We make small handling components and sell them through automation dealers. Dealers ask for an electric swivel pick-and-place module that takes a part from one station and sets it into another at right angles to it, without compressed air.

1. The two end points lie 90 mm apart across and 90 mm apart in height. The gripper points down at one and sideways at the other.
2. It enters and leaves each station in a straight line, settable from 10 to 13 mm. The direction at each end can be set by 4 degrees either way.
3. Payload is 0.5 kg with gripper. There and back takes at most 1.0 s without dwell, all shift long.
4. Both ends repeat within 0.05 mm. It can press a part home with 15 N.
5. At full reach the arm bears 30 N along its length, either way, and 0.6 N m across it.
6. Supply is 24 V DC, with 17.5 W rated motor input. When the machine's safety relay cuts the supply, a loaded arm may sink but not slam.
7. Controls are built in and taught at the unit, from above or from the side. The electrical part meets IP54; the mechanism works indoors behind a guard.
8. Fixed parts fit 140 x 140 mm seen from the front, and 300 mm in length, without the machine's own plugs. Mass is at most 2.5 kg.
9. Machines offer M5 threads in pairs 20 mm apart, with 9 H7 sleeve seats 2.5 mm deep. Our grippers clamp on a bar 9 mm wide with M3 screws 20 mm apart. Dealers stock size 8 slot proximity switches; each end takes one.
10. We need 300 a year at a works cost of 850 euro, with at most 10,000 euro of tooling in all. We are a milling and turning shop, and one fitter builds and sets every unit.

**Design reasoning**

## What the two stations ask for

Measured from a swivel axis, the gripper goes from 90 mm below to 90 mm beside, and turns 90 degrees on the way. Three loads size the drive and the groove:

- Lifting: 0.5 kg plus about 0.12 kg of moving arm is 6.1 N.
- Arm level at full reach: 0.5 x 9.81 x 0.09 = 0.44 N m about the swivel.
- Pressing: 15 N along the arm.

## One motor or several

| Layout | At the brief's limits | Result |
|---|---|---|
| Two crossed slides and a wrist | Three drives; each slide needs 90 mm of travel plus a 31 mm carriage | Too many motors for 850 euro |
| Powered swivel with a powered slide on it | A second 0.36 kg gear motor rides on the arm, and its cable crosses the swivel | Moving mass rises from 0.62 to 0.98 kg |
| One fixed motor, path led by a cam groove | The motor stands still; no motor cable crosses a joint | Chosen |

The price of the third layout is a path that is cut in steel: there are no stations in between.

The arm is a ball-guided rail, 9 x 5.5 mm and 150 mm long, whose carriage turns on the swivel. It serves directly as the gripper bar. A roller on its tail runs in the groove, and a second roller on the same pin runs in the slot of the lever that drives it.

## Why the lever stands beside the swivel

A lever on the swivel axis pushes square to the arm, so it cannot push the arm out. Its axis therefore lies 20 mm left and 20 mm above, on the diagonal, which makes both ends alike. The roller moves from 28 to 60 mm from the swivel, so the arm withdraws by 32 mm. Its track is an 11.5 mm straight, a 17 mm bend and a 60 mm arc, then the same in reverse. The lever sweeps 226 degrees, or 234 with 13 mm strokes.

Each millimetre of stroke moves its end point by one, so the roller is placed on the rail to give 90 mm at 11.5 mm, the middle of the setting. A roller 3 mm nearer the rail's tip would give 90 mm only at a 14.5 mm stroke, and 85.5 to 88.5 mm at the strokes asked for.

## What the gear motor gives

The motor's 30 mN m through 13.73:1 at 72 % gives 0.30 N m rated; the peak is 0.85 N m. At a 90 degree swing, before about 1 N of friction:

| Place | Push per torque | Rated | Peak |
|---|---|---|---|
| Full reach | cos 22° / 21.5 mm | 13 N | 37 N |
| Start of the straight | cos 44° / 27.9 mm | 7.7 N | 22 N |

So 15 N is a short push above rated torque. Holding the loaded arm takes most at the start of the straight: 6.1 N x 39 mm = 0.24 N m. For 0.5 s each way, a triangular speed curve peaks at 2 x 234 / 0.5 = 936 degrees/s, and the drive gives 1,310 at rated torque.

## A groove that can be set

One cam plate would be simpler, but its swing would be fixed. I split it on the diagonal. Each half turns 5 degrees either way about a 37 mm ring, moved by an M5 screw and clamped by three M3 screws. Half-thick tongues overlap by 12 degrees in the middle of the arc, and by 2 when both ends are set outwards. The 6 mm wide roller runs on either tongue.

Each half carries its own bracket with stop, sprung ball and switch rail, so these turn with the setting.

## Holding 0.05 mm

The lever's slot is 10.06 mm wide for a 10 mm roller. That 0.06 mm already exceeds the target, so the motor only presses the arm against a screw stop. The stop screws add up to 1.5 mm to each 11.5 mm stroke, or take up to 6 mm off.

Sideways, the groove has 0.04 mm of play, which is 0.04 x 90/28 = 0.13 mm at the tip. A sprung ball with 5 to 8 N holds the roller to one flank; at the level end the payload's weight pushes the same way.

The swivel has two 10 x 19 x 5 mm bearings with centres 9 mm apart, so 0.6 N m puts 67 N on each. A spacer 0.07 mm shorter than the web between them preloads them. It is ground to suit each set, which costs the fitter time.

## Motor and controls within 300 mm

Boards 151 mm long behind the 113 mm gear motor would break the limit. They lie above it, in slots of the housing. The motor unit screws on with its panel up or sideways. Flat gaskets, squeezed from 1 to 0.8 mm, seal both ends.

The unit has no brake. When the supply drops, a relay on the drive board shorts the motor. Its damping at the lever is 0.05² / 11.4 x 13.73² = 0.041 N m s/rad, so at full reach the loaded arm meets its stop at about 0.08 m/s.

Power and control enter through D-shell plugs; the serial link and reference switch use M8 sockets. Motor and encoder leads are folded behind the encoder, so they plug in while the boards stand 30 mm out.

## Materials and processes at 300 a year

| Pieces | Material | Process and what it asks |
|---|---|---|
| Back plate, top plate, brackets, roller holder, motor flange, end cap | Aluminium 6061 | Milled, anodised; no dies |
| Guide ring, swivel flange | Aluminium 6061 | Turned, then milled or drilled |
| Cam plates, lever | 16MnCr5 | Milled, case-hardened, ground; 0.5 mm root radii |
| Drive shaft, cam pin | 42CrMo4 | Turned |
| Cam roller | 100Cr6 | Turned, hardened, ground |
| Stop screws and sleeves | Stainless 420 | Turned, contact faces hardened |
| Adjusting screws, anchors, spacers, roller collars, washers, centring sleeves | Stainless 303 | Turned |
| Wear strips | Spring steel | Laser-cut |
| Motor housing, switch rails | Aluminium 6063 | Extruded; one constant section each |
| Cover | Aluminium 5052, 2 mm | Laser-cut, bent |
| Cover windows; buttons | PC; EPDM | Moulded |
| Display window; gaskets | Acrylic; NBR | Cut from sheet |

Bought, among others: ball guide, gear motor with encoder, jaw coupling, bearings, spring plungers, magnets, connectors and screws. The circuit boards are FR4.

## Building and servicing

1. Press the shaft bearings into the back plate, then fit the swivel ring, cam plates and lever.
2. Build the arm on the bench. Lower its cam roller through the lever's slot into the groove, and clamp the swivel from behind.
3. Screw on the brackets and stops; set angles first, then strokes.
4. Build the motor unit separately. The coupling plugs together as the unit goes on, so four M4 screws free it for service.
5. Fit the cover with four screws.

## Check against the brief

| Need | Verdict |
|---|---|
| 1. 90 x 90 mm, gripper turned | Met at an 11.5 mm stroke with both ends square; missed by up to 1.5 mm at the others, as 10 to 13 mm give 88.5 to 91.5 mm. Turning an end by 4 degrees moves its point by 90 x sin 4° = 6.3 mm. Question to the buyer before release: may the end points move with the strokes and directions like this? If not, a seat that lets the rail shift 1.5 mm either way on the roller holder has to be worked out, for strokes that are then the same at both ends; the model does not have it. A way to bring turned ends back is to be worked out too |
| 2. Straight 10 to 13 mm; 4 degrees | Met: 5.5 to 13 mm; 5 degrees |
| 3. 0.5 kg in 1.0 s, all shift | Speed suffices; torque and heating to be tested. Estimate for 0.8 s: 0.6 N m at most, 0.2 root mean square |
| 4. 0.05 mm | To be tested |
| 4. 15 N | Met as a short push only, with 21 to 36 N at peak torque; at rated torque the straight starts with about 7 N. How long the winding bears 15 N has to be calculated |
| 5. 30 N and 0.6 N m | To be tested. Inwards, the motor holds 30 N only near full reach and at peak torque: it takes 30 N x 21.5 mm / cos 22° = 0.70 N m, against 0.30 rated. Ask the buyer if this load lasts; if so, the lever needs a lock or a stronger gear motor |
| 6. 24 V, 17.5 W | Met: 24 x 0.73 A |
| 6. No slam | To be tested; 0.08 m/s calculated at full reach, more with a shorter stroke |
| 7. Panel up or sideways | Met: the back plate has M4 holes for both. Display and four keys are built in; teaching software isn't shown yet |
| 7. IP54 | To be tested, motor unit only; the head is open where the arm sweeps. Shielded bearings don't seal the drive shaft, so a lip seal must be added there first |
| 8. Size and mass | Met: 124 x 124 x 272 mm of 140 x 140 x 300, under 2.2 kg of 2.5 |
| 9. Machine, gripper, switches | Met: M5 holes 20 mm apart, sleeves 2 mm proud for 2.5 mm seats; 9 mm rail with M3 clearance holes 20 mm apart; a size 8 slot per end |
| 10. 850 euro; 10,000 euro tooling | Not costed. One motor, a bought guide, and extrusion dies instead of casting dies serve it. Before release, add up parts, the one fitter's hours, and tooling for two dies and two moulds (windows, buttons) |

design.py (build123d, millimetres) builds the pieces and their assembly, and ends with product, the parts list, where each made piece names the folder of its shop programs. Its other words: bodies: what moves as one, the first standing still; joins: how the copies of a body hold; joints: a tree, each at 0 in the pose drawn; stops: copies that meet at the end of a range; loops: pins that close a linkage; couples: gears, screws, belts and cables; followers: pushed along until they touch; cables: drawn only; order: each copy with the way it comes from, and how far; show: about six seconds of the product at work; stands: false if it is held, hung or bolted down; mounted: what a wall, door or bench holds; pushed: stays until it is moved on; limbs: a latch, tab or flap that bends as part of its piece; yearly: how many are made in a year; spec: the ratings, loads, sizes and flows of such a product; drives: what moves each axis; tools: tool points with their payload; unit: two parts of one bought reducer or screw; tolerances: datums, sizes and fits that matter, by piece. Part 1 of 3:

FILE: design.py
"""Electric swivel pick-and-place module, small size: 90 x 90 mm between its two end points.

A gear motor turns a slotted lever. The lever drives a roller along the groove of two cam plates, and the roller
draws a ball-guided rail in, swings it through 90 degrees about the swivel bearing and pushes it out again.

Head pieces: origin on the swivel axis in the mounting face, X right, Y up, Z toward the cover.
Motor unit pieces: origin on the motor axis, Y up, Z toward the end cap.
"""

from math import acos, asin, atan2, cos, degrees, dist, radians, sin, sqrt, tan

from build123d import *


# Path
REACH = 90  # swivel axis to rail tip, fully out
SWING = 90
RETRACT = 32
ROLLER_R = 28  # swivel axis to cam roller, fully out; it leaves a stroke of 11.5, the middle of its setting
ARC_R = ROLLER_R + RETRACT
BLEND_R = 17
BLEND_Y = sqrt((ARC_R - BLEND_R) ** 2 - BLEND_R**2)
BLEND_ANGLE = degrees(asin(BLEND_R / (ARC_R - BLEND_R)))
TRACK_L = 2 * (BLEND_Y - ROLLER_R + BLEND_R * radians(90 + BLEND_ANGLE) + ARC_R * radians(SWING / 2 - BLEND_ANGLE))
DRIVE_AT = (-20, 20)
LEVER_HOME = degrees(atan2(ROLLER_R - DRIVE_AT[1], -DRIVE_AT[0]))
LEVER_SWEEP = 270 - 2 * LEVER_HOME
TRIM = 5  # each cam plate can be turned so many degrees either way
STAGE_RATIO = 63 / 17  # two equal stages give 13.73:1

# Holes and fits
CLEAR = {1.6: 1.8, 2: 2.4, 3: 3.4, 4: 4.5, 5: 5.5}
PITCH = {1.6: 0.35, 2: 0.4, 3: 0.5, 4: 0.7, 5: 0.8, 6: 1}
RUN_OUT = 3  # pitches of core hole under a blind thread
SINK_D, SINK_DEPTH = 6, 3.2  # counterbore for an M3 cap screw
COUNTERSINK = {2: 4.48, 3: 6.72}  # ISO 10642
LEAD_IN = 0.3
ROOT_R = 0.5  # in the inside corners of hardened pieces
BEARING_PRESS = 0.01  # N7 seats in aluminium
SLIP = 0.04

# Back plate
PLATE_T, PLATE_R, PLATE_FLAT, PLATE_CORNER = 12, 83, 37, 15
BELLY = 15.3  # the lower edge crosses the diagonal at x = -y = BELLY
BELLY_END = 15
MOUNT_AT = [(19.5, 56.5), (19.5, 76.5)]  # M5 machine mounting
MOUNT_SINK_D, MOUNT_SINK_DEPTH = 10, 5.7
SLEEVE_D, SLEEVE_DEPTH, SLEEVE_BORE = 9, 2, 6.4  # H7 seat of a 9 mm centring sleeve
CLAMP_ROOM_D = 15
COVER_SCREW_Y, COVER_SCREW_Z, COVER_THREAD = (28, 58), 6, 7

# Swivel
SWIVEL_BEARING = (10, 19, 5, 12.9)  # 6800: bore, outside, width, inner ring
RING_D, RING_H = 37, 8
RING_SPIGOT_D, RING_SPIGOT_H, RING_WEB_D = 22, 6, 17
RING_SCREW_R, RING_SCREW_ANGLES = 14.5, (-45, 75, 195)
RING_TOP, RING_FOOT = PLATE_T + RING_H, PLATE_T - RING_SPIGOT_H
SWIVEL_PRELOAD = 0.07  # the inner rings are drawn together by so much; the spacer is ground to suit its ring and bearings, for 40 to 120 N
INNER_FOOT, INNER_TOP = RING_FOOT + SWIVEL_PRELOAD / 2, RING_TOP - SWIVEL_PRELOAD / 2
SPACER_L = INNER_TOP - INNER_FOOT - 2 * SWIVEL_BEARING[2]
SPACER_COLLAR_D, SPACER_STEP = RING_WEB_D - 0.4, 0.5  # between the two inner rings; its collar centres it in the ring's web
WASHER_D, WASHER_T = 12.5, 3
CLAMP_GAP, CLAMP_THREAD = 0.5, 8  # a shaft ends short of its clamp washer
FLANGE_D, FLANGE_Z, FLANGE_LIP = 32, 28, 0.8
FLANGE_HUB_D, STEM_LEAD_IN = 11.6, 0.6
CARRIAGE_ROOM = 0.2  # the carriage's datum edge lies against the right lip, and the left lip stands clear

# Lever and its shaft, all
SHAFT_BEARING = (8, 16, 5, 10.6)  # 688
PILOT = 2  # the rear bearing stands out of the plate and centres the motor flange
SHAFT_LIP_D, SHAFT_SHOULDER_D, SHAFT_SHOULDER_L, SHAFT_SPACER_L = 14, 10.4, 1.5, 3
OUTER_SPACER = (13.6, 15.9)  # bore and outside of the spacer between the outer rings
SHAFT_SPACER_BAND = 0.02  # inner and outer spacer are as long as each other, so that the clamp screw doesn't load the balls
SHAFT_SEAT = 2 * SHAFT_BEARING[2] + SHAFT_SPACER_L - PILOT  # both bearings go in from behind, against a lip
KEY_W, KEY_L, KEY_Z, KEYSEAT_DEPTH, KEYWAY_DEPTH = 2, 8, 21, 1.2, 1  # DIN 6885 A 2 x 2 x 8
LEVER_Z, LEVER_T, LEVER_W, LEVER_HUB_D = 23.6, 4, 17, 14
LEVER_SLOT, LEVER_SLOT_W, LEVER_BORE = (17.5, 39.5), 10.06, SHAFT_BEARING[0]
LEVER_FOOT, LEVER_TOP, LEVER_LEAD_IN = SHAFT_SEAT + SHAFT_SPACER_L, LEVER_Z + LEVER_T, 0.4

# Jaw coupling size 7 between gear and drive shaft, all. Its places are distances behind the mounting face.
COUPLING_D, COUPLING_L, COUPLING_BORE, COUPLING_ROOM_D = 14, 22, 6, 15
COUPLING_Z = PILOT + SHAFT_SHOULDER_L
HUB_L, HUB_SLIT, JAW_L, JAW_ANGLE, SPIDER_W, SPIDER_CORE_D = 7, 0.8, 7, 45, 6, 6.6
HUB_SCREW_D, HUB_SCREW_L, HUB_SCREW_AT = 1.6, 6, (-4.9, 1.9, HUB_L / 2)
STUB_D, STUB_L, HUB_KEY_L = COUPLING_BORE - 0.01, 7.5, 6  # both shaft ends: 6 g7 with a key DIN 6885 A 2 x 2 x 6

# Cam plates
CAM_T, CAM_R, CAM_FLOOR = 11, 80, 2
CAM_TOP = PLATE_T + CAM_T
CAM_FACE_X, CAM_LOBE_Y, CAM_LOBE_R = 10, 50, 8
CAM_SIDE_X = 29.5  # the face that carries the retainer; the lever clears it at every setting
CAM_FULL_ANGLE, CAM_TONGUE_ANGLE = 118, 141  # between these the plate is a half-thick tongue
CAM_SPLIT, CAM_SPLIT_GAP = 19, 0.4  # where the two tongues overlap
CAM_TONGUE_R, CAM_TONGUE_ROOT_R = 44, 4.5
CAM_HUB_ROOM = 11
STRAIGHT_W = 10.04  # ground along the working stroke: 0.13 of play at the rail's tip, which the pressure piece holds to one side
GROOVE_W = 10.3  # the curve, where nothing is placed, isn't ground and has room for hardening
STRAIGHT_END_R = 8  # where the straight flanks run into the wider curve
RAMP_ANGLE, RAMP_DEPTH = 3, 0.4  # the flanks fall away at the tongues' ends, so that the roller meets no edge
GUIDE_PIN, GUIDE_PIN_D, GUIDE_PIN_L, GUIDE_PIN_DEPTH = (32, 66), 4, 12, 6  # radius, angle; it keeps a loosened plate on the guide ring
CAM_SCREWS = [(74, 93), (74, 106), (46, 72.5)]  # radius, angle
CAM_SLOT_W, CAM_SINK_W = 3.5, 6.6
ADJUST_Y, ADJUST_Z, ADJUST_X = 65.5, PLATE_T + CAM_T / 2, 26.5
ADJUST_D, ADJUST_L, ADJUST_HEAD_D, ADJUST_RIM, ADJUST_THREAD = 5, 28, 10, 1, 18
ADJUST_SOCKET_AF, ADJUST_SOCKET_DEPTH, ADJUST_THREADED = 3, 2, 20
ANCHOR_AT, ANCHOR_D, ANCHOR_DEPTH, ANCHOR_PROUD = (27, ADJUST_Y), 10, 6, 1.8
ANCHOR_GROOVE_W, ANCHOR_GROOVE_X, ANCHOR_GROOVE_DEPTH = 2.5, -1.7, 1.4

# Guide: size 9 miniature ball guide
RAIL_W, RAIL_T, RAIL_L, RAIL_FACE = 9, 5.5, 150, 45
RAIL_BACK = RAIL_FACE - RAIL_T
RAIL_PITCH, RAIL_FIRST_HOLE, RAIL_TOOL_HOLES = 20, 4, (16, 31)  # from the tip
RAIL_HOLE_D, RAIL_SINK_D, RAIL_SINK_DEPTH = 3.5, 6, 3.3
RACE_Z, RACE_R = RAIL_BACK + 1.7, 0.9
CARRIAGE_Z, CARRIAGE_W, CARRIAGE_H, CARRIAGE_L, RETURN_L, END_SEAL_T = 35, 20, 8, 19.8, 5.5, 1.5
CARRIAGE_HOLES, CARRIAGE_THREAD, CARRIAGE_SINK_DEPTH = (15, 10), 3, 3.5  # an M3 x 6 ends 0.5 short of the floor
PASSAGES_AT, PASSAGE_D = [(-7.5, RACE_Z), (7.5, RACE_Z)], 2
TAIL_SCREW_Y = [RAIL_FIRST_HOLE - REACH + k * RAIL_PITCH for k in (6, 7)]

# Rollers and their holder, all
CAM_BEARING, LEVER_BEARING = (4, 8, 3, 5.6), (4, 10, 4, 6)  # MR84 and MR104
ROLLER_D, ROLLER_BORE, ROLLER_W, CAM_ROLLER_Z = 10, CAM_BEARING[1] + SLIP / 2, 2 * CAM_BEARING[2], 16
PIN_D, PIN_HEAD_D, PIN_HEAD_T, PIN_SOCKET_AF = 4, 6, 1.5, 2
PIN_PLAY, PIN_PILOT, PIN_NECK_D, PIN_NECK_L, PIN_THREAD = 0.01, 3, 2.3, 2, 5
COLLAR_L = 1.5
LEVER_ROLLER_Z = CAM_ROLLER_Z + ROLLER_W + COLLAR_L
HOLDER_W, HOLDER_Z, HOLDER_PEG_H = 11, LEVER_ROLLER_Z + LEVER_BEARING[2] + COLLAR_L, 2
PIN_SHANK = HOLDER_Z + PIN_PILOT - CAM_ROLLER_Z
PIN_L, PIN_SEAT = PIN_SHANK + PIN_NECK_L + PIN_THREAD, PIN_PILOT + 1

# Top plate and stops
TOP_BACK, TOP_FRONT = 40, 54
EAR_X, EAR_Y = 30.5, (45, 53)
NOSE_W, NOSE_Y, TAIL_Y = 14, 3, 59
STRIP_L, STRIP_W, STRIP_T, STRIP_Z = 25, 7.5, 1, 46  # hard strips in the nose's flanks
TOP_INSIDE_R, TOP_EDGE_R = 3.5, 1.5
MAGNET_Z, MAGNET_D, MAGNET_T = 49, 6, 3  # behind the sensor slot and magnetised along it: 8 mT at a switch that needs 2.8
TIE_Y = 22
STOP_X, STOP_D, STOP_TOP, STOP_HEAD_AF, STOP_HEAD_H = 16, 6, 74.5, 7, 6
STOP_RELIEF_D, STOP_RELIEF_L, STOP_CENTRE_D, STOP_CENTRE_DEPTH = 4.6, 2, 3, 2
STOP_POINT_L = 2  # a plain hardened point ahead of the thread
STOP_SLEEVE_D, STOP_SLEEVE_L, STOP_COLLAR_D, STOP_COLLAR_T, BOND_GAP = 6, 6, 9, 1, 0.1
BUFFER_D, BUFFER_DEPTH, BUFFER_PROUD = 2, 4.7, 0.3
BUFFER_ROOM = (2.6, 2.5)  # the rubber swells into it, so that steel meets steel

# Retainers and sensor rails. Each retainer is screwed to the side of its cam plate and turns with it when the swing is set.
RETAINER_Y, RETAINER_X, RETAINER_NOSE_X = (17, 41), 33, 11.5
RETAINER_FOOT, RETAINER_HEAD_Z, RETAINER_FRONT, RETAINER_R = PLATE_T + 0.5, 39, 55, 6.5
RETAINER_SCREW_Y, RETAINER_SCREW_Z, RETAINER_THREAD = (21.5, 36.5), 17.5, 8
RETAINER_WALL = RETAINER_X - CAM_SIDE_X
DOWEL_Y, DOWEL_D, DOWEL_L = sum(RETAINER_SCREW_Y) / 2, 3, 8
DOWEL_DEPTH = DOWEL_L - RETAINER_WALL + 1
STOP_TIP = RETAINER_Y[1] + STOP_COLLAR_T
STOP_L = STOP_TOP - STOP_TIP
PLUNGER_Y, PLUNGER_Z, PLUNGER_D, PLUNGER_ACCESS_D = 24.5, 49, 6, 6.2
PLUNGER_L, PLUNGER_BALL_D, PLUNGER_ACCESS_DEPTH = 15, 3.5, 8.5
PLUNGER_STROKE, PLUNGER_PRESSED = 1, 0.4  # the wear strip pushes the ball in so far
PLUNGER_X = NOSE_W / 2 + PLUNGER_STROKE - PLUNGER_PRESSED
SENSOR_X, SENSOR_W, SENSOR_H, SENSOR_L = 26, 9, 7, 56.5
SENSOR_SLOT = (5.2, 6.5, 2, 5.5)  # T-slot for size 8 proximity switches: mouth, width, floor, underside of the lips
SENSOR_SCREW_Y, SENSOR_THREAD = (31, 38), 5.5  # countersunk, so that a switch slides over them

# Cover
COVER_T, COVER_FRONT, COVER_R, COVER_BEND_R = 2, 80, 85, 4
COVER_WALL_Y, COVER_BELLY_END = (17, 69), 7.5
FLAP_ANGLE, FLAP_R = 30, 30
FLAP_ARC = radians(FLAP_ANGLE) * (FLAP_R + COVER_T / 2)
FLAP_START = COVER_R / sqrt(2) - FLAP_ARC  # along the diagonal
COVER_EDGE = PLATE_FLAT - COVER_BEND_R
COVER_CORNER = COVER_R - FLAP_START * sqrt(2)
COVER_SHOULDER = COVER_R + COVER_CORNER - COVER_EDGE
COVER_ACCESS_D = 6
LENS_AT, LENS_L, LENS_W, LENS_TIP_R, LENS_CROWN = (26, 42.5), 45.5, 7.3, 1.3, 0.5
LENS_RIM, LENS_RIM_T, LENS_HOLLOW, LENS_ROOT_R, LENS_PLAY = 1.5, 1, 1, 0.25, 0.25

# Motor unit
UNIT_W, UNIT_BOTTOM, UNIT_CREASE, UNIT_TOP_W, UNIT_SHOULDER, UNIT_TOP = 46, -23, 20, 35, 41, 43
UNIT_EDGE_R = 2
WALL, ROOF_Y = 2.5, 39.5
PORT_AT, PORT_BOSS_R, PORT_THREAD = [(17.5, -17.5), (14.3, 37)], 3.5, 9  # blind, so that no screw passes the gasket by
PORTS = [(side * x, y) for x, y in PORT_AT for side in (1, -1)]
MOTOR_FLANGE_T, WING_T, WING_W, WING_Y, WING_R = 16, 6, 68, (-6, 33), 4.5
WING_SCREW_R = 28.5
WING_SCREWS = [(x, y) for x in (-WING_SCREW_R, WING_SCREW_R) for y in (0, WING_SCREW_R)]
GASKET_T, GASKET_GAP, GASKET_W = 1, 0.8, 4.5
PAD_D = 5  # a pad round each screw stops the gasket's squeeze at 20 %
HOUSING_Z, HOUSING_L = MOTOR_FLANGE_T + GASKET_GAP, 152
CAP_Z, CAP_L, CAP_WALL, CAP_EDGE_R = HOUSING_Z + HOUSING_L + GASKET_GAP, 15, 5, 1
DISPLAY_Z, WINDOW_SIZE, SIGHT_SIZE, WINDOW_Y, WINDOW_T = 50, (23.5, 40), (17.5, 34), 40.5, 2.5
WINDOW_PLAY, BEVEL_W, BEVEL_ANGLE = 0.3, 1.5, 30
KEYS_AT = [(x, z) for z in (87, 101) for x in (-7, 7)]
BUTTON_W, BUTTON_Y, BUTTON_T, BUTTON_DOME_D, BUTTON_DOME_H = 10, 41, 1.5, 8.5, 0.8
BUTTON_HOLE_D, BUTTON_STEM_D, BUTTON_GAP = 7, 3, 0.4
BUTTON_RECESS_W, POCKET_R = 10.6, 1.6
LAMPS_Z, LAMP_D, LAMP_HEAD_D, LAMP_L = (142.5, 148, 153.5), 3, 4, 3
DSUB_Y, DSUB_PITCH, DSUB_CUTOUT = (10, -7), 25, (20, 11.5)  # power 2W2 and control 9 poles, D-sub shell size 1 (DIN 41652)
DSUB_POWER_X, DSUB_IN = 3.43, 7
SOCKET_AT, SOCKET_D, SOCKET_IN = [(12, 26), (-12, 26)], 8, CAP_WALL  # serial link and reference switch, M8 x 1 (IEC 61076-2-104)
SOCKET_NOSE_D, SOCKET_NOSE_L, SOCKET_FLOOR, SOCKET_INSERT_D = 9.6, 6, 0.5, 5  # female contacts inside a female thread
THREE_POLES, FOUR_POLES = [(-1.7, 0), (0, 1.7), (1.7, 0)], [(-1.7, -0.5), (-1.08, 1.45), (1.08, 1.45), (1.7, -0.5)]
SOCKET_CAP_D, SOCKET_CAP_L, SOCKET_CAP_RIM = 11, 7, 1.5

# Gear motor, all
GEAR_D, GEAR_L, GEAR_SPIGOT_L = 32, 40, 2
GEAR_Z = COUPLING_Z + COUPLING_L + 0.5 + GEAR_SPIGOT_L
GEAR_SCREW_R, GEAR_THREAD, GEAR_SINK_DEPTH = 13, 7, 8
GEAR_SCREW_ANGLES = (45, 135, 225, 315)
SUN_D, PLANET_D, PLANET_W, CARRIER_D, CARRIER_T = 9.2, 7.6, 8, 22, 3
PLANET_R = (SUN_D + PLANET_D) / 2 + 0.04
STAGE_Z = (GEAR_Z + 12, GEAR_Z + 24)
MOTOR_Z, MOTOR_L, MOTOR_SHAFT_D, ARMATURE_D = GEAR_Z + GEAR_L, 59, 4, 19
ENCODER_Z, ENCODER_D, ENCODER_L = MOTOR_Z + MOTOR_L, 22, 14
TERMINALS_AT, TERMINAL_L, ENCODER_LEAD_AT = [(9.5, -10), (11.5, -7.5)], 4, (-5, -6)

# Boards, all. X is the distance from the mounting face, Y runs across the housing.
BOARD_T, BOARD_X, BOARD_PLAY, BOARD_GRIP, RIB_T = 1.6, (17.1, 168.5), 0.4, 1.8, 1.5
DRIVE_BOARD_Y, DRIVE_BOARD_W = 23, 37.6
PANEL_BOARD_Y, PANEL_BOARD_W = 31, 33
SWITCH_H, DISPLAY_SIZE = 5, (38, 20.5, 5)
PLUG_H = 9
HEADERS = {"control": (147, 0, 9, 2), "serial": (154.5, -11.5, 3, 2), "power": (154.5, 0, 2, 2.5), "reference": (154.5, 11.5, 3, 2),
           "motor": (163, -11.5, 2, 2.5), "panel": (163, 0, 4, 2), "encoder": (163, 11.5, 4, 2)}  # x, y, pins, pitch
PANEL_HEADER_X, PANEL_HEADER_SIZE = 164.5, (5, 6, 3)
LOOP_Y, LOOP_Z, LOOP_X, SOCKET_LEAD_X = -17, (145, 167), -9, 16  # the room behind the encoder where the leads lie in loops

DIAGONAL = Plane(origin=(0, 0, 0), z_dir=(1, 1, 0))
UP = (Align.CENTER, Align.CENTER, Align.MIN)
DOWN = (Align.CENTER, Align.CENTER, Align.MAX)


def polar(radius, angle):
    return (radius * cos(radians(angle)), radius * sin(radians(angle)))


def twin(point):
    """The same place on the other half of the head, which is symmetric about its diagonal."""
    return (-point[1], -point[0], *point[2:])


def both(points):
    return [*points, *map(twin, points)]


def at_height(points, z):
    return [(x, y, z) for x, y in points]


CAM_SCREW_AT = both([polar(r, a) for r, a in CAM_SCREWS])
GUIDE_PIN_AT = both([polar(*GUIDE_PIN)])
RING_SCREW_AT = [polar(RING_SCREW_R, a) for a in RING_SCREW_ANGLES]
MOTOR_SCREW_AT = sorted(set(both([(DRIVE_AT[0] + x, DRIVE_AT[1] + y) for x, y in WING_SCREWS])))  # the panel can face up or sideways
GEAR_SCREW_AT = [polar(GEAR_SCREW_R, a) for a in GEAR_SCREW_ANGLES]
CARRIAGE_SCREW_AT = [(i * CARRIAGE_HOLES[0] / 2, k * CARRIAGE_HOLES[1] / 2) for i in (-1, 1) for k in (-1, 1)]
JACK_SCREW_AT = [(side * DSUB_PITCH / 2, y) for y in DSUB_Y for side in (-1, 1)]


# Features that several pieces share


def turned(profile):
    """A solid of revolution about Z from (diameter, z) points."""
    with BuildPart(mode=Mode.PRIVATE) as part:
        with BuildSketch(Plane.XZ):
            Polygon(*[(d / 2, z) for d, z in profile], align=None)
        revolve(axis=Axis.Z)
    return part.part


def holes(points, along, *steps, mouth=0.0):
    """Cuts a stepped hole at each point: steps are (diameter, depth), and mouth is the lead-in chamfer."""
    profile, depth = [(0, 0)], 0
    for d, end in steps:
        profile += [(d + 2 * mouth, 0), (d, mouth)] if mouth and not depth else [(d, depth)]
        profile.append((d, end))
        depth = end
    tool = turned([*profile, (0, depth)])
    add([Plane(origin=point, z_dir=along).location * tool for point in points], mode=Mode.SUBTRACT)


def tapped(d, depth):
    """The steps of a blind tapped hole: its thread, and the core hole under it."""
    return (d, depth), (d - PITCH[d], depth + RUN_OUT * PITCH[d])


def countersunk(points, along, d, depth):
    holes(points, along, (CLEAR[d], depth), mouth=(COUNTERSINK[d] - CLEAR[d]) / 2)


def keyseat(shaft_d, z, length):
    """Cuts the seat of a parallel key into the +X side of a shaft."""
    add(Pos(shaft_d / 2 - KEYSEAT_DEPTH, 0, z) * make_key(length), mode=Mode.SUBTRACT)


def sector(start, end, radius=2 * PLATE_R):
    """A wedge about the swivel axis between two angles."""
    with BuildSketch(mode=Mode.PRIVATE) as sketch:
        Polygon((0, 0), polar(radius, start), polar(radius, end), align=None)
    return sketch.sketch


def recess(sketch, floor, height, root=ROOT_R):
    """The room over a floor, with a root radius all round."""
    with BuildPart(mode=Mode.PRIVATE) as room:
        with BuildSketch(Plane.XY.offset(floor)):
            add(sketch)
        extrude(amount=height)
        fillet(room.edges().group_by(Axis.Z)[0 if height > 0 else -1], root)
    return room.part


def round_corners(sketch, points, radius):
    fillet([sketch.vertices().sort_by_distance((*point, 0))[0] for point in points], radius)


# Head


def make_back_plate():
    with BuildPart() as plate:
        with BuildSketch():
            with BuildLine():
                corner = [(0, PLATE_R), (PLATE_FLAT - PLATE_CORNER, PLATE_R), (PLATE_FLAT, PLATE_R - PLATE_CORNER), (PLATE_FLAT, BELLY_END)]
                Polyline(*corner)
                Polyline(*map(twin, corner))
                ThreePointArc(corner[-1], (BELLY, -BELLY), twin(corner[-1]))
                CenterArc((0, 0), PLATE_R, 90, 90)
            make_face()
        extrude(amount=PLATE_T)
        front, back = (0, 0, -1), (0, 0, 1)
        # Swivel seat
        holes([(0, 0, PLATE_T)], front, (RING_SPIGOT_D, RING_SPIGOT_H + 0.5), (CLAMP_ROOM_D, PLATE_T), mouth=LEAD_IN)
        # Seat of the two shaft bearings
        holes([(*DRIVE_AT, 0)], back, (SHAFT_BEARING[1] - BEARING_PRESS, SHAFT_SEAT), (SHAFT_LIP_D, PLATE_T), mouth=LEAD_IN)
        # Machine mounting
        holes(at_height(both(MOUNT_AT), PLATE_T), front, (MOUNT_SINK_D, MOUNT_SINK_DEPTH), (CLEAR[5], PLATE_T))
        holes(at_height(both(MOUNT_AT), 0), back, (SLEEVE_D, SLEEVE_DEPTH), mouth=LEAD_IN)
        # Cam plates, guide ring, motor flange
        holes(at_height(both([ANCHOR_AT]), PLATE_T), front, (ANCHOR_D, ANCHOR_DEPTH), mouth=LEAD_IN)
        holes(at_height(CAM_SCREW_AT + RING_SCREW_AT, PLATE_T), front, (3, PLATE_T))
        holes(at_height(MOTOR_SCREW_AT, PLATE_T), front, (4, PLATE_T))
        holes(at_height(GUIDE_PIN_AT, PLATE_T), front, (GUIDE_PIN_D, GUIDE_PIN_DEPTH + 1), mouth=LEAD_IN)
        # Cover screws in the two flats
        side = [(PLATE_FLAT, y, COVER_SCREW_Z) for y in COVER_SCREW_Y]
        holes(side, (-1, 0, 0), *tapped(3, COVER_THREAD))
        holes(map(twin, side), (0, 1, 0), *tapped(3, COVER_THREAD))
    return plate.part


def cam_groove(straight_w=STRAIGHT_W):
    """The roller's track on the upper cam plate: straight, blend, arc. It widens in the first 3 mm of the blend."""
    half, wide, centre = straight_w / 2, GROOVE_W / 2, (-BLEND_R, BLEND_Y)
    outer_start, inner_start = degrees(acos((BLEND_R + half) / (BLEND_R + wide))), degrees(acos((BLEND_R - wide) / (BLEND_R - half)))
    with BuildSketch(mode=Mode.PRIVATE) as groove:
        with BuildLine():
            outer = CenterArc(centre, BLEND_R + wide, outer_start, 90 + BLEND_ANGLE - outer_start)
            inner = CenterArc(centre, BLEND_R - wide, inner_start, 90 + BLEND_ANGLE - inner_start)
            Polyline(outer @ 0, (half, 0), (-half, 0), (-half, BLEND_Y), inner @ 0)
            for side in (wide, -wide):
                CenterArc((0, 0), ARC_R + side, 90 + BLEND_ANGLE, 90 - BLEND_ANGLE)
            Line((-ARC_R - wide, 0), (-ARC_R + wide, 0))
        make_face()
        round_corners(groove, [(half, BLEND_Y), (-half, BLEND_Y)], STRAIGHT_END_R)
    return groove.sketch


def tongue_ramps():
    """The groove's mouth, from where it flares at the tongues' ends."""
    start, wide, flared = CAM_TONGUE_ANGLE - RAMP_ANGLE, GROOVE_W / 2, GROOVE_W / 2 + RAMP_DEPTH
    with BuildSketch(mode=Mode.PRIVATE) as mouth:
        with BuildLine():
            outer, inner = (CenterArc((0, 0), ARC_R + side, CAM_TONGUE_ANGLE, 180 - CAM_TONGUE_ANGLE) for side in (flared, -flared))
            Polyline(outer @ 0, polar(ARC_R + wide, start), polar(ARC_R - wide, start), inner @ 0)
            Line(outer @ 1, inner @ 1)
        make_face()
    return mouth.sketch


def guide_slot():
    """A fitted slot for the guide pin, about the swivel axis."""
    with BuildSketch(mode=Mode.PRIVATE) as slot:
        with BuildLine(mode=Mode.PRIVATE):
            arc = CenterArc((0, 0), GUIDE_PIN[0], GUIDE_PIN[1] - TRIM, 2 * TRIM)
        SlotArc(arc, GUIDE_PIN_D + SLIP)
    return slot.sketch


def cam_slots(width):
    """Curved slots that let a cam plate turn under its three screws."""
    with BuildSketch(mode=Mode.PRIVATE) as slots:
        for radius in {r for r, _ in CAM_SCREWS}:
            angles = [a for r, a in CAM_SCREWS if r == radius]
            with BuildLine(mode=Mode.PRIVATE):
                arc = CenterArc((0, 0), radius, min(angles) - TRIM, max(angles) - min(angles) + 2 * TRIM)
            SlotArc(arc, width)
    return slots.sketch


def cam_outline():
    lobe = (CAM_SIDE_X, CAM_LOBE_Y)
    with BuildSketch(mode=Mode.PRIVATE) as outline:
        with BuildLine():
            Polyline(polar(CAM_R, CAM_TONGUE_ANGLE), (0, 0), (CAM_SIDE_X, RETAINER_Y[0]), lobe, (CAM_FACE_X, CAM_LOBE_Y), (CAM_FACE_X, CAM_R), (0, CAM_R))
            CenterArc((0, 0), CAM_R, 90, CAM_TONGUE_ANGLE - 90)
        make_face()
        round_corners(outline, [(CAM_FACE_X, CAM_LOBE_Y)], CAM_LOBE_R)
        round_corners(outline, [lobe], 2)
        # It slides on the guide ring and leaves room for the lever's hub
        Circle((RING_D + SLIP) / 2, mode=Mode.SUBTRACT)
        with Locations(DRIVE_AT):
            Circle(CAM_HUB_ROOM, mode=Mode.SUBTRACT)
        add(sector(CAM_FULL_ANGLE, 180) & Circle(CAM_TONGUE_R, mode=Mode.PRIVATE), mode=Mode.SUBTRACT)
        round_corners(outline, [polar(CAM_TONGUE_R, CAM_FULL_ANGLE)], CAM_TONGUE_ROOT_R)
    return outline.sketch


def cam_plate(tongue_in_front):
    """A cam plate as it lies on the upper half of the head."""
    with BuildPart(mode=Mode.PRIVATE) as cam:
        with BuildSketch(Plane.XY.offset(PLATE_T)):
            add(cam_outline())
        extrude(amount=CAM_T)
        # The groove has a floor, except between the tongues
        add(recess(cam_groove(), PLATE_T + CAM_FLOOR, CAM_T), mode=Mode.SUBTRACT)
        with BuildSketch(Plane.XY.offset(CAM_TOP)):
            add(cam_groove() & sector(CAM_FULL_ANGLE, 180))
            add(tongue_ramps())
        extrude(amount=-CAM_T, mode=Mode.SUBTRACT)
        # Lead-in for the roller, along the straight
        with BuildSketch(Plane.XZ):
            with Locations((0, CAM_TOP)):
                Trapezoid(STRAIGHT_W + 2 * LEAD_IN, 2 * LEAD_IN, 45, rotation=180, align=(Align.CENTER, Align.MIN))
        extrude(amount=-BLEND_Y, mode=Mode.SUBTRACT)
        # Half of the tongue gives way to the other plate's
        way = -1 if tongue_in_front else 1
        add(recess(sector(CAM_FULL_ANGLE, 180), CAM_SPLIT - way * CAM_SPLIT_GAP / 2, way * CAM_T), mode=Mode.SUBTRACT)
        add(recess(cam_slots(CAM_SINK_W), CAM_TOP - SINK_DEPTH, CAM_T), mode=Mode.SUBTRACT)
        with BuildSketch(Plane.XY.offset(CAM_TOP)):
            add(cam_slots(CAM_SLOT_W))
            add(guide_slot())
        extrude(amount=-CAM_T, mode=Mode.SUBTRACT)
        holes([(CAM_FACE_X, ADJUST_Y, ADJUST_Z)], (-1, 0, 0), *tapped(ADJUST_D, ADJUST_THREAD))
        holes([(CAM_SIDE_X, y, RETAINER_SCREW_Z) for y in RETAINER_SCREW_Y], (-1, 0, 0), *tapped(3, RETAINER_THREAD))
        holes([(CAM_SIDE_X, DOWEL_Y, RETAINER_SCREW_Z)], (-1, 0, 0), (DOWEL_D + SLIP, DOWEL_DEPTH), mouth=LEAD_IN)
    return cam.part


def make_upper_cam_plate():
    with BuildPart() as cam:
        add(cam_plate(tongue_in_front=True))
    return cam.part


def make_side_cam_plate():
    with BuildPart() as cam:
        mirror(cam_plate(tongue_in_front=False), about=DIAGONAL)
    return cam.part


def make_adjusting_screw():
    cone = (ADJUST_HEAD_D - ADJUST_D) / 2
    with BuildPart() as screw:
        add(turned([(0, 0), (ADJUST_HEAD_D, 0), (ADJUST_HEAD_D, -ADJUST_RIM), (ADJUST_D, -ADJUST_RIM - cone),
                    (ADJUST_D, 0.6 - ADJUST_L), (ADJUST_D - 1.2, -ADJUST_L), (0, -ADJUST_L)]))
        with BuildSketch():
            RegularPolygon(ADJUST_SOCKET_AF / 2, 6, major_radius=False)
        extrude(amount=-ADJUST_SOCKET_DEPTH, mode=Mode.SUBTRACT)
        with Locations((0, 0, -ADJUST_SOCKET_DEPTH)):
            Cone(0, ADJUST_SOCKET_AF / 2, ADJUST_SOCKET_AF / 2 * tan(radians(20)), align=DOWN, mode=Mode.SUBTRACT)
    return screw.part


def make_anchor():
    """Holds the rim of an adjusting screw, and turns in its hole as the cam plate is set."""
    with BuildPart() as anchor:
        with Locations((0, 0, ANCHOR_PROUD)):
            Cylinder((ANCHOR_D - SLIP) / 2, ANCHOR_DEPTH + ANCHOR_PROUD, align=DOWN)
        chamfer(anchor.edges().sort_by(Axis.Z)[0], 0.5)
        with Locations((ANCHOR_GROOVE_X, 0, ANCHOR_PROUD)):
            Box(ANCHOR_GROOVE_W, ANCHOR_D, ANCHOR_GROOVE_DEPTH, align=DOWN, mode=Mode.SUBTRACT)
    return anchor.part


def make_guide_ring():
    """Centres the cam plates outside and holds the swivel bearings inside."""
    seat, width, spigot = SWIVEL_BEARING[1] - BEARING_PRESS, SWIVEL_BEARING[2], RING_SPIGOT_D - SLIP
    with BuildPart() as ring:
        add(turned([(0, RING_FOOT), (spigot - 2 * LEAD_IN, RING_FOOT), (spigot, RING_FOOT + LEAD_IN), (spigot, PLATE_T), (RING_D, PLATE_T),
                    (RING_D, RING_TOP - LEAD_IN), (RING_D - 2 * LEAD_IN, RING_TOP), (0, RING_TOP)]))
        holes([(0, 0, RING_TOP)], (0, 0, -1), (seat, width), (RING_WEB_D, RING_TOP), mouth=LEAD_IN)
        holes([(0, 0, RING_FOOT)], (0, 0, 1), (seat, width), mouth=LEAD_IN)
        holes(at_height(RING_SCREW_AT, RING_TOP), (0, 0, -1), (SINK_D, SINK_DEPTH), (CLEAR[3], RING_H))
    return ring.part


def make_flange():
    """Turns in the swivel bearings and carries the ball carriage."""
    stem, foot = SWIVEL_BEARING[0], RING_FOOT + CLAMP_GAP
    with BuildPart() as flange:
        add(turned([(0, foot), (stem - 2 * STEM_LEAD_IN, foot), (stem, foot + STEM_LEAD_IN), (stem, INNER_TOP), (FLANGE_HUB_D, INNER_TOP), (FLANGE_HUB_D, FLANGE_Z),
                    (FLANGE_D, FLANGE_Z), (FLANGE_D, CARRIAGE_Z + FLANGE_LIP), (0, CARRIAGE_Z + FLANGE_LIP)]))
        with Locations((-CARRIAGE_ROOM / 2, 0, CARRIAGE_Z)):
            Box(CARRIAGE_W + CARRIAGE_ROOM, FLANGE_D, FLANGE_LIP, align=UP, mode=Mode.SUBTRACT)
        holes([(0, 0, foot)], (0, 0, 1), *tapped(3, CLAMP_THREAD))
        holes(at_height(CARRIAGE_SCREW_AT, FLANGE_Z), (0, 0, 1), (SINK_D, CARRIAGE_SINK_DEPTH), (CLEAR[3], CARRIAGE_Z - FLANGE_Z))
    return flange.part


def plain_ring(bore, outside, length, lead_in=0.0):
    with BuildPart() as ring:
        Cylinder(outside / 2, length, align=UP)
        if lead_in:
            chamfer(ring.edges().filter_by(GeomType.CIRCLE), lead_in)
        Cylinder(bore / 2, length, align=UP, mode=Mode.SUBTRACT)
    return ring.part


def make_swivel_spacer(length=SPACER_L):
    """Shorter than the guide ring's web, so that the clamp screw preloads the two bearings."""
    with BuildPart() as spacer:
        with Locations((0, 0, SPACER_L / 2)):
            Cylinder(WASHER_D / 2, length)
            Cylinder(SPACER_COLLAR_D / 2, SPACER_L - 2 * SPACER_STEP)
        Hole((SWIVEL_BEARING[0] + 0.2) / 2)
    return spacer.part


def make_shaft_spacer():
    return plain_ring(SHAFT_BEARING[0] + 0.2, SHAFT_SHOULDER_D, SHAFT_SPACER_L)


def make_outer_spacer():
    """The rear shaft bearing is pressed home against it."""
    return plain_ring(*OUTER_SPACER, SHAFT_SPACER_L)


def make_centring_sleeve():
    """Slips into the 9 H7 seats of the back plate and of the machine."""
    return plain_ring(SLEEVE_BORE, SLEEVE_D - SLIP / 2, 2 * SLEEVE_DEPTH, LEAD_IN)


def make_clamp_washer():
    return plain_ring(CLEAR[3], WASHER_D, WASHER_T)


def make_drive_shaft():
    """Keyed at both ends: for the lever in front, and for the coupling behind."""
    seat, end, back = SHAFT_BEARING[0], LEVER_TOP - CLAMP_GAP, -COUPLING_Z - STUB_L
    with BuildPart() as shaft:
        add(turned([(0, back), (STUB_D - 2 * LEAD_IN, back), (STUB_D, back + LEAD_IN), (STUB_D, -COUPLING_Z), (SHAFT_SHOULDER_D, -COUPLING_Z),
                    (SHAFT_SHOULDER_D, -PILOT), (seat, -PILOT), (seat, end - LEAD_IN), (seat - 2 * LEAD_IN, end), (0, end)]))
        holes([(0, 0, end)], (0, 0, -1), *tapped(3, CLAMP_THREAD))
        keyseat(seat, KEY_Z, KEY_L)
        keyseat(COUPLING_BORE, -COUPLING_Z - HUB_L / 2, HUB_KEY_L)
    return shaft.part


def make_lever():
    with BuildPart() as lever:
        with BuildSketch(Plane.XY.offset(LEVER_Z)):
            with Locations((LEVER_SLOT[1] / 2, 0)):
                SlotCenterToCenter(LEVER_SLOT[1], LEVER_W)
            with Locations((sum(LEVER_SLOT) / 2, 0)):
                SlotCenterToCenter(LEVER_SLOT[1] - LEVER_SLOT[0], LEVER_SLOT_W, mode=Mode.SUBTRACT)
        extrude(amount=LEVER_T)
        chamfer(lever.faces().sort_by(Axis.Z)[-1].inner_wires()[0].edges(), LEVER_LEAD_IN)
        with Locations((0, 0, LEVER_FOOT)):
            Cylinder(LEVER_HUB_D / 2, LEVER_Z - LEVER_FOOT, align=UP)
        fillet(lever.faces().filter_by(GeomType.CYLINDER).sort_by(Axis.Z)[0].edges().sort_by(Axis.Z)[-1], ROOT_R)
        with Locations((0, 0, LEVER_FOOT)):
            Box(SHAFT_BEARING[0] / 2 + KEYWAY_DEPTH, KEY_W, LEVER_TOP - LEVER_FOOT, align=(Align.MIN, Align.CENTER, Align.MIN), mode=Mode.SUBTRACT)
        holes([(0, 0, LEVER_FOOT)], (0, 0, 1), (LEVER_BORE, LEVER_TOP - LEVER_FOOT), mouth=LEAD_IN)
    return lever.part


def make_roller_holder():
    """Its two pegs sit in the rail's counterbores."""
    with BuildPart() as holder:
        with BuildSketch(Plane.XY.offset(HOLDER_Z)):
            with Locations((0, (ROLLER_R + TAIL_SCREW_Y[1]) / 2)):
                SlotCenterToCenter(TAIL_SCREW_Y[1] - ROLLER_R, HOLDER_W, rotation=90)
        extrude(amount=RAIL_BACK - HOLDER_Z)
        with Locations(*[(0, y, RAIL_BACK) for y in TAIL_SCREW_Y]):
            Cylinder((RAIL_SINK_D - SLIP) / 2, HOLDER_PEG_H, align=UP)
        chamfer(holder.edges().group_by(Axis.Z)[-1], LEAD_IN)
        holes([(0, y, HOLDER_Z) for y in TAIL_SCREW_Y], (0, 0, 1), (3, RAIL_FACE - HOLDER_Z))
        holes([(0, ROLLER_R, HOLDER_Z)], (0, 0, 1), (PIN_D, PIN_SEAT), (3, RAIL_BACK - HOLDER_Z), mouth=LEAD_IN)
    return holder.part


def make_cam_pin():
    """A fitted screw: its shank carries the rollers and centres in the holder, and its thread clamps their inner rings."""
    d, neck = PIN_D - PIN_PLAY, PIN_SHANK + PIN_NECK_L
    with BuildPart() as pin:
        add(turned([(0, -PIN_HEAD_T), (PIN_HEAD_D, -PIN_HEAD_T), (PIN_HEAD_D, 0), (d, 0), (d, PIN_SHANK), (PIN_NECK_D, PIN_SHANK),
                    (PIN_NECK_D, neck), (3, neck), (3, PIN_L - 0.4), (2.2, PIN_L), (0, PIN_L)]))
        with BuildSketch():
            RegularPolygon(PIN_SOCKET_AF / 2, 6, major_radius=False)
        extrude(amount=-PIN_HEAD_T, mode=Mode.SUBTRACT)
        Cone(PIN_SOCKET_AF / 2, 0, PIN_SOCKET_AF / 2 * tan(radians(20)), align=UP, mode=Mode.SUBTRACT)
    return pin.part


def make_cam_roller():
    """A hardened tyre on two small bearings, wide enough to run on either tongue."""
    return plain_ring(ROLLER_BORE, ROLLER_D, ROLLER_W, LEAD_IN)


def make_roller_collar():
    return plain_ring(PIN_D + 0.1, PIN_HEAD_D, COLLAR_L)


def top_plate_outline():
    half = NOSE_W / 2
    right = [(half, NOSE_Y), (half, EAR_Y[0]), (EAR_X, EAR_Y[0]), (EAR_X, EAR_Y[1]), (half, EAR_Y[1]), (half, TAIL_Y)]
    with BuildSketch(mode=Mode.PRIVATE) as outline:
        Polygon(*right, *[(-x, y) for x, y in reversed(right)], align=None)
        round_corners(outline, [(side * half, y) for side in (-1, 1) for y in EAR_Y], TOP_INSIDE_R)
        round_corners(outline, [(side * x, y) for side in (-1, 1) for x, y in (right[2], right[3], right[5])], TOP_EDGE_R)
    return outline.sketch


def strip_rebates():
    """The seats of the wear strips in both flanks of the nose; each runs out in a curve behind its strip."""
    width = 3 * TOP_INSIDE_R
    with BuildSketch(mode=Mode.PRIVATE) as rebates:
        with Locations((0, NOSE_Y + STRIP_L / 2)), GridLocations(NOSE_W - 2 * STRIP_T + width, 0, 2, 1):
            RectangleRounded(width, STRIP_L + 2 * TOP_INSIDE_R, TOP_INSIDE_R)
    return rebates.sketch


def make_top_plate():
    """Carries the stop screws and the magnets on its ears, and the wear strips on the flanks of its nose."""
    with BuildPart() as top:
        with BuildSketch(Plane.XY.offset(RAIL_FACE)):
            add(top_plate_outline())
        extrude(amount=TOP_FRONT - RAIL_FACE)
        # The ears reach back on both sides of the rail
        with BuildSketch(Plane.XY.offset(RAIL_FACE)):
            add(top_plate_outline())
            with Locations((0, sum(EAR_Y) / 2)):
                Rectangle(2 * EAR_X, EAR_Y[1] - EAR_Y[0], mode=Mode.INTERSECT)
                Rectangle(RAIL_W + SLIP, 2 * TAIL_Y, mode=Mode.SUBTRACT)
        extrude(amount=TOP_BACK - RAIL_FACE)
        with BuildSketch(Plane.XY.offset(STRIP_Z)):
            add(strip_rebates())
        extrude(amount=TOP_FRONT - STRIP_Z, mode=Mode.SUBTRACT)
        holes([(0, y, TOP_FRONT) for y in TAIL_SCREW_Y], (0, 0, -1), (SINK_D, SINK_DEPTH), (CLEAR[3], TOP_FRONT - RAIL_FACE))
        holes([(side * STOP_X, EAR_Y[1], RAIL_FACE) for side in (-1, 1)], (0, -1, 0), (STOP_D, EAR_Y[1] - EAR_Y[0]))
        holes([(side * SENSOR_X, EAR_Y[1], MAGNET_Z) for side in (-1, 1)], (0, -1, 0), (MAGNET_D + BOND_GAP, MAGNET_T))
        holes([(0, TIE_Y, TOP_FRONT)], (0, 0, -1), (3, TOP_FRONT - RAIL_FACE))
    return top.part


def make_wear_strip():
    """The steel ball of a pressure piece runs on it, greased."""
    with BuildPart() as strip:
        with BuildSketch():
            RectangleRounded(STRIP_W, STRIP_L, ROOT_R)
        extrude(amount=STRIP_T)
    return strip.part


def make_stop_screw():
    neck = STOP_L - STOP_HEAD_H
    with BuildPart() as screw:
        add(turned([(0, 0), (STOP_RELIEF_D, 0), (STOP_RELIEF_D, STOP_POINT_L), (STOP_D, STOP_POINT_L + 0.7), (STOP_D, neck - STOP_RELIEF_L),
                    (STOP_RELIEF_D, neck - STOP_RELIEF_L), (STOP_RELIEF_D, neck), (0, neck)]))
        with BuildSketch(Plane.XY.offset(neck)):
            RegularPolygon(STOP_HEAD_AF / 2, 6, major_radius=False)
        extrude(amount=STOP_HEAD_H)
        holes([(0, 0, STOP_L)], (0, 0, -1), (STOP_CENTRE_D, STOP_CENTRE_DEPTH))
        holes([(0, 0, 0)], (0, 0, 1), BUFFER_ROOM, (BUFFER_D + 0.1, BUFFER_DEPTH))
    return screw.part


def make_stop_sleeve():
    """A hardened seat for the stop screw. It turns with the cam plate, so the screw lands square and centred at every setting."""
    shank = STOP_SLEEVE_D - BOND_GAP
    with BuildPart() as sleeve:
        add(turned([(0, -STOP_SLEEVE_L), (shank - 0.6, -STOP_SLEEVE_L), (shank, 0.8 - STOP_SLEEVE_L), (shank, 0), (STOP_COLLAR_D, 0), (STOP_COLLAR_D, STOP_COLLAR_T), (0, STOP_COLLAR_T)]))
    return sleeve.part


def retainer():
    """The bracket for a stop sleeve, a pressure piece and a sensor rail, as it stands on the right of the head."""
    with BuildPart(mode=Mode.PRIVATE) as bracket:
        with BuildSketch(Plane.XZ.offset(-RETAINER_Y[1])) as outline:
            Polygon((CAM_SIDE_X, RETAINER_FOOT), (RETAINER_X, RETAINER_FOOT), (RETAINER_X, RETAINER_FRONT), (RETAINER_NOSE_X, RETAINER_FRONT),
                    (RETAINER_NOSE_X, RETAINER_HEAD_Z), (CAM_SIDE_X, RETAINER_HEAD_Z), align=None)
            round_corners(outline, [(CAM_SIDE_X, RETAINER_HEAD_Z)], RETAINER_R)
            round_corners(outline, [(RETAINER_X, RETAINER_FRONT), (RETAINER_NOSE_X, RETAINER_HEAD_Z)], 2)
        extrude(amount=RETAINER_Y[1] - RETAINER_Y[0])
        countersunk([(RETAINER_X, y, RETAINER_SCREW_Z) for y in RETAINER_SCREW_Y], (-1, 0, 0), 3, RETAINER_WALL)
        holes([(RETAINER_X, DOWEL_Y, RETAINER_SCREW_Z)], (-1, 0, 0), (DOWEL_D, RETAINER_WALL))
        holes([(STOP_X, RETAINER_Y[1], RAIL_FACE)], (0, -1, 0), (STOP_SLEEVE_D, STOP_SLEEVE_L + 1), mouth=LEAD_IN)
        holes([(RETAINER_X, PLUNGER_Y, PLUNGER_Z)], (-1, 0, 0), (PLUNGER_ACCESS_D, PLUNGER_ACCESS_DEPTH), (PLUNGER_D, RETAINER_X - RETAINER_NOSE_X))
        holes([(SENSOR_X, y, RETAINER_FRONT) for y in SENSOR_SCREW_Y], (0, 0, -1), *tapped(2, SENSOR_THREAD))
    return bracket.part


def make_right_retainer():
    with BuildPart() as bracket:
        add(retainer())
    return bracket.part


def make_lower_retainer():
    with BuildPart() as bracket:
        mirror(retainer(), about=DIAGONAL)
    return bracket.part


def sensor_rail_section():
    mouth, width, floor, lip = SENSOR_SLOT
    right = [(SENSOR_W / 2, 0), (SENSOR_W / 2, SENSOR_H), (mouth / 2, SENSOR_H), (mouth / 2, lip), (width / 2, lip), (width / 2, floor)]
    with BuildSketch(mode=Mode.PRIVATE) as section:
        Polygon(*right, *[(-x, y) for x, y in reversed(right)], align=None)
        fillet(section.vertices().filter_by(lambda v: abs(v.Y - lip) > 0.1), 0.5)
    return section.sketch


def make_sensor_rail():
    with BuildPart() as rail:
        with BuildSketch():
            add(sensor_rail_section())
        extrude(amount=-SENSOR_L)
        countersunk([(0, SENSOR_SLOT[2], RETAINER_Y[0] - y) for y in SENSOR_SCREW_Y], (0, -1, 0), 2, SENSOR_SLOT[2])
    return rail.part


# Cover


def lens_outline(grow=0.0):
    """Two long arcs and two round tips, along Y."""
    tip_r, tip_y, half = LENS_TIP_R + grow, LENS_L / 2 - LENS_TIP_R, LENS_W / 2 + grow
    rise = half - tip_r
    lean = asin(2 * rise * tip_y / (tip_y**2 + rise**2))
    x, y = tip_r * cos(lean), tip_y + tip_r * sin(lean)
    with BuildSketch(mode=Mode.PRIVATE) as lens:
        with BuildLine():
            for side in (-1, 1):
                ThreePointArc((side * x, -y), (side * half, 0), (side * x, y))
                ThreePointArc((-x, side * y), (0, side * (tip_y + tip_r)), (x, side * y))
        make_face()
    return lens.sketch


def sheet_bend(plane, radius, angle, start, end):
    """A bend of the cover about the plane's Z axis, from its X axis on. start, end: (from, to) along Z where it begins and ends."""
    with BuildPart(mode=Mode.PRIVATE) as edges:
        for k in range(7):
            low, high = (a + (b - a) * k / 6 for a, b in zip(start, end))
            with BuildSketch(Plane(plane.location * Rot(0, 0, angle * k / 6) * Rot(90, 0, 0))):
                Polygon((radius - 1, low), (radius + COVER_T + 1, low), (radius + COVER_T + 1, high), (radius - 1, high), align=None)
        loft()
    with BuildPart(mode=Mode.PRIVATE) as bend:
        with BuildSketch(Plane(plane.location * Rot(90, 0, 0))):
            with Locations((radius + COVER_T / 2, 0)):
                Rectangle(COVER_T, 4 * COVER_R)
        revolve(axis=Axis(plane.origin, plane.z_dir), revolution_arc=angle)
        add(edges.part, mode=Mode.INTERSECT)
    return bend.part

def make_cover():
    inside = COVER_FRONT - COVER_T
    wall_top = inside - COVER_BEND_R
    with BuildPart(mode=Mode.PRIVATE) as wall:
        add(sheet_bend(Plane((COVER_EDGE, 0, wall_top), x_dir=(0, 0, 1), z_dir=(0, 1, 0)), COVER_BEND_R, 90, (COVER_BELLY_END, COVER_SHOULDER), COVER_WALL_Y))
        with Locations((PLATE_FLAT, COVER_WALL_Y[0], 0)):
            Box(COVER_T, COVER_WALL_Y[1] - COVER_WALL_Y[0], wall_top, align=Align.MIN)
        countersunk([(PLATE_FLAT + COVER_T, y, COVER_SCREW_Z) for y in COVER_SCREW_Y], (-1, 0, 0), 3, COVER_T)
        holes([(PLATE_FLAT + COVER_T, PLUNGER_Y, PLUNGER_Z)], (-1, 0, 0), (COVER_ACCESS_D, COVER_T))
    with BuildPart() as cover:
        with BuildSketch(Plane.XY.offset(inside)):
            with BuildLine():
                edge = [(COVER_CORNER, COVER_R), (COVER_EDGE, COVER_SHOULDER), (COVER_EDGE, COVER_BELLY_END)]
                Polyline(*reversed(edge), *map(twin, edge))
                ThreePointArc(edge[-1], (BELLY, -BELLY), twin(edge[-1]))
            make_face()
            with Locations(Location(LENS_AT), Location(twin(LENS_AT), 90)):
                add(lens_outline(), mode=Mode.SUBTRACT)
        extrude(amount=COVER_T)
        add(wall.part)
        mirror(wall.part, about=DIAGONAL)
        # The flap leans back from a wide bend across the diagonal
        roll = Plane((*polar(FLAP_START, 135), inside - FLAP_R), x_dir=(0, 0, 1), z_dir=(-1, -1, 0))
        wide, chord = (COVER_R + COVER_CORNER) / sqrt(2), COVER_R / sqrt(2)
        add(sheet_bend(roll, FLAP_R, FLAP_ANGLE, (-wide, wide), (-chord, chord)))
        with BuildSketch(Plane(roll.location * Rot(0, 0, FLAP_ANGLE) * Plane.YZ.offset(FLAP_R).location)):
            with BuildLine():
                ThreePointArc((0, -chord), (COVER_R - chord, 0), (0, chord))
                Line((0, chord), (0, -chord))
            make_face()
        extrude(amount=COVER_T)
    return cover.part


def make_cover_window():
    """Lets the lamp of a proximity switch shine through the cover."""
    with BuildPart() as window:
        with BuildSketch():
            add(lens_outline(-LENS_PLAY))
        extrude(amount=COVER_T + LENS_CROWN)
        with BuildSketch(Plane.XZ):
            with BuildLine():
                ThreePointArc((-LENS_W / 2, COVER_T), (0, COVER_T + LENS_CROWN - 0.1), (LENS_W / 2, COVER_T))
                Polyline((LENS_W / 2, COVER_T), (LENS_W / 2, 0), (-LENS_W / 2, 0), (-LENS_W / 2, COVER_T))
            make_face()
        extrude(amount=LENS_L, both=True, mode=Mode.INTERSECT)
        with BuildSketch():
            add(lens_outline(LENS_RIM))
        extrude(amount=-LENS_RIM_T)
        fillet(window.faces().filter_by(Plane.XY).sort_by(Axis.Z)[1].inner_wires()[0].edges(), LENS_ROOT_R)
        # Hollow from behind, so that its wall is even
        add(recess(lens_outline(-LENS_HOLLOW), COVER_T - LENS_HOLLOW, -2 * COVER_T, LENS_ROOT_R), mode=Mode.SUBTRACT)
    return window.part


# Motor unit


def unit_outline():
    with BuildSketch(mode=Mode.PRIVATE) as outline:
        with BuildLine():
            right = [(UNIT_TOP_W / 2, UNIT_SHOULDER), (UNIT_W / 2, UNIT_CREASE), (UNIT_W / 2, UNIT_BOTTOM)]
            Polyline(*right, *[(-x, y) for x, y in reversed(right)])
            ThreePointArc(right[0], (0, UNIT_TOP), (-UNIT_TOP_W / 2, UNIT_SHOULDER))
        make_face()
        fillet(outline.vertices(), UNIT_EDGE_R)
    return outline.sketch


def unit_room(wall, roof, boss_r):
    """The room inside the outline, clear of the four screws."""
    flank = (UNIT_W - UNIT_TOP_W) / 2 / (UNIT_SHOULDER - UNIT_CREASE)
    half = UNIT_W / 2 - wall
    right = [(half, UNIT_BOTTOM + wall), (half, UNIT_CREASE), (half - flank * (roof - UNIT_CREASE), roof)]
    with BuildSketch(mode=Mode.PRIVATE) as room:
        Polygon(*right, *[(-x, y) for x, y in reversed(right)], align=None)
        for x, y in PORTS:
            with Locations((x + 2 * (1 if x > 0 else -1), y + 2 * (1 if y > 0 else -1))):
                RectangleRounded(2 * boss_r + 4, 2 * boss_r + 4, boss_r, mode=Mode.SUBTRACT)
    return room.sketch


def housing_section():
    with BuildSketch(mode=Mode.PRIVATE) as room:
        add(unit_room(WALL, ROOF_Y, PORT_BOSS_R))
        # Ribs and slots for the two boards
        for y, width in ((DRIVE_BOARD_Y, DRIVE_BOARD_W), (PANEL_BOARD_Y, PANEL_BOARD_W)):
            with Locations((0, y + BOARD_T / 2)):
                with GridLocations(width + 2 * BOARD_GRIP, 0, 2, 1):
                    RectangleRounded(4 * BOARD_GRIP, BOARD_T + BOARD_PLAY + 2 * RIB_T, 0.5, mode=Mode.SUBTRACT)
                Rectangle(width + 1.5 * BOARD_PLAY, BOARD_T + BOARD_PLAY)
    with BuildSketch(mode=Mode.PRIVATE) as section:
        add(unit_outline())
        add(room.sketch, mode=Mode.SUBTRACT)
    return section.sketch


def top_plane(y):
    """A plane at that height over the motor axis: X across the housing, Y against its length, Z up."""
    return Plane((0, y, 0), x_dir=(1, 0, 0), z_dir=(0, 1, 0))


def make_motor_housing():
    with BuildPart() as housing:
        with BuildSketch(Plane.XY.offset(HOUSING_Z)):
            add(housing_section())
        extrude(amount=HOUSING_L)
        holes(at_height(PORTS, HOUSING_Z), (0, 0, 1), *tapped(3, PORT_THREAD))
        holes(at_height(PORTS, HOUSING_Z + HOUSING_L), (0, 0, -1), *tapped(3, PORT_THREAD))
        for size, floor in ((WINDOW_SIZE, WINDOW_Y), (SIGHT_SIZE, ROOF_Y)):
            with BuildSketch(top_plane(floor)):
                with Locations((0, -DISPLAY_Z)):
                    RectangleRounded(*size, POCKET_R)
            extrude(amount=UNIT_TOP - floor, mode=Mode.SUBTRACT)
        with BuildSketch(top_plane(BUTTON_Y)):
            with Locations(*[(x, -z) for x, z in KEYS_AT]):
                RectangleRounded(BUTTON_RECESS_W, BUTTON_RECESS_W, POCKET_R)
        extrude(amount=UNIT_TOP - BUTTON_Y, mode=Mode.SUBTRACT)
        holes([(x, BUTTON_Y, z) for x, z in KEYS_AT], (0, -1, 0), (BUTTON_HOLE_D, BUTTON_Y - ROOF_Y))
        holes([(0, UNIT_TOP, z) for z in LAMPS_Z], (0, -1, 0), (LAMP_D, UNIT_TOP - ROOF_Y))
    return housing.part


def make_motor_flange():
    """Closes the housing, holds the gear on a boss round the coupling and is screwed to the back plate by its wings."""
    with BuildPart() as flange:
        with BuildSketch():
            add(unit_outline())
        extrude(amount=MOTOR_FLANGE_T)
        with BuildSketch() as wings:
            add(unit_outline())
            with Locations((0, sum(WING_Y) / 2)):
                RectangleRounded(WING_W, WING_Y[1] - WING_Y[0], WING_R)
            round_corners(wings, [(side * w / 2, y) for side in (-1, 1) for w, y in zip((UNIT_W, UNIT_TOP_W), WING_Y)], WING_R)
        extrude(amount=WING_T)
        with Locations(*at_height(PORTS, MOTOR_FLANGE_T)):
            Cylinder(PAD_D / 2, GASKET_GAP, align=UP)
        Cylinder(GEAR_D / 2, GEAR_Z, align=UP)
        holes([(0, 0, 0)], (0, 0, 1), (SHAFT_BEARING[1], PILOT + SLIP), (COUPLING_ROOM_D, GEAR_Z), mouth=LEAD_IN)
        holes([(0, 0, GEAR_Z)], (0, 0, -1), (COUPLING_ROOM_D, GEAR_SPIGOT_L), mouth=LEAD_IN)
        holes(at_height(GEAR_SCREW_AT, 0), (0, 0, 1), (SINK_D, GEAR_SINK_DEPTH), (CLEAR[3], GEAR_Z))
        holes(at_height(PORTS, 0), (0, 0, 1), (SINK_D, SINK_DEPTH), (CLEAR[3], HOUSING_Z))
        holes(at_height(WING_SCREWS, 0), (0, 0, 1), (CLEAR[4], WING_T))
    return flange.part


def cap_room():
    with BuildSketch(mode=Mode.PRIVATE) as room:
        add(unit_room(GASKET_W, UNIT_TOP - GASKET_W, PORT_BOSS_R + 0.7))
        offset(amount=-3.2)
        offset(amount=3.2)
    return room.sketch


def make_gasket():
    with BuildPart() as gasket:
        with BuildSketch():
            add(unit_outline())
            add(cap_room(), mode=Mode.SUBTRACT)
            with Locations(*PORTS):
                Circle(PAD_D / 2 + 0.1, mode=Mode.SUBTRACT)
        extrude(amount=GASKET_T)
    return gasket.part
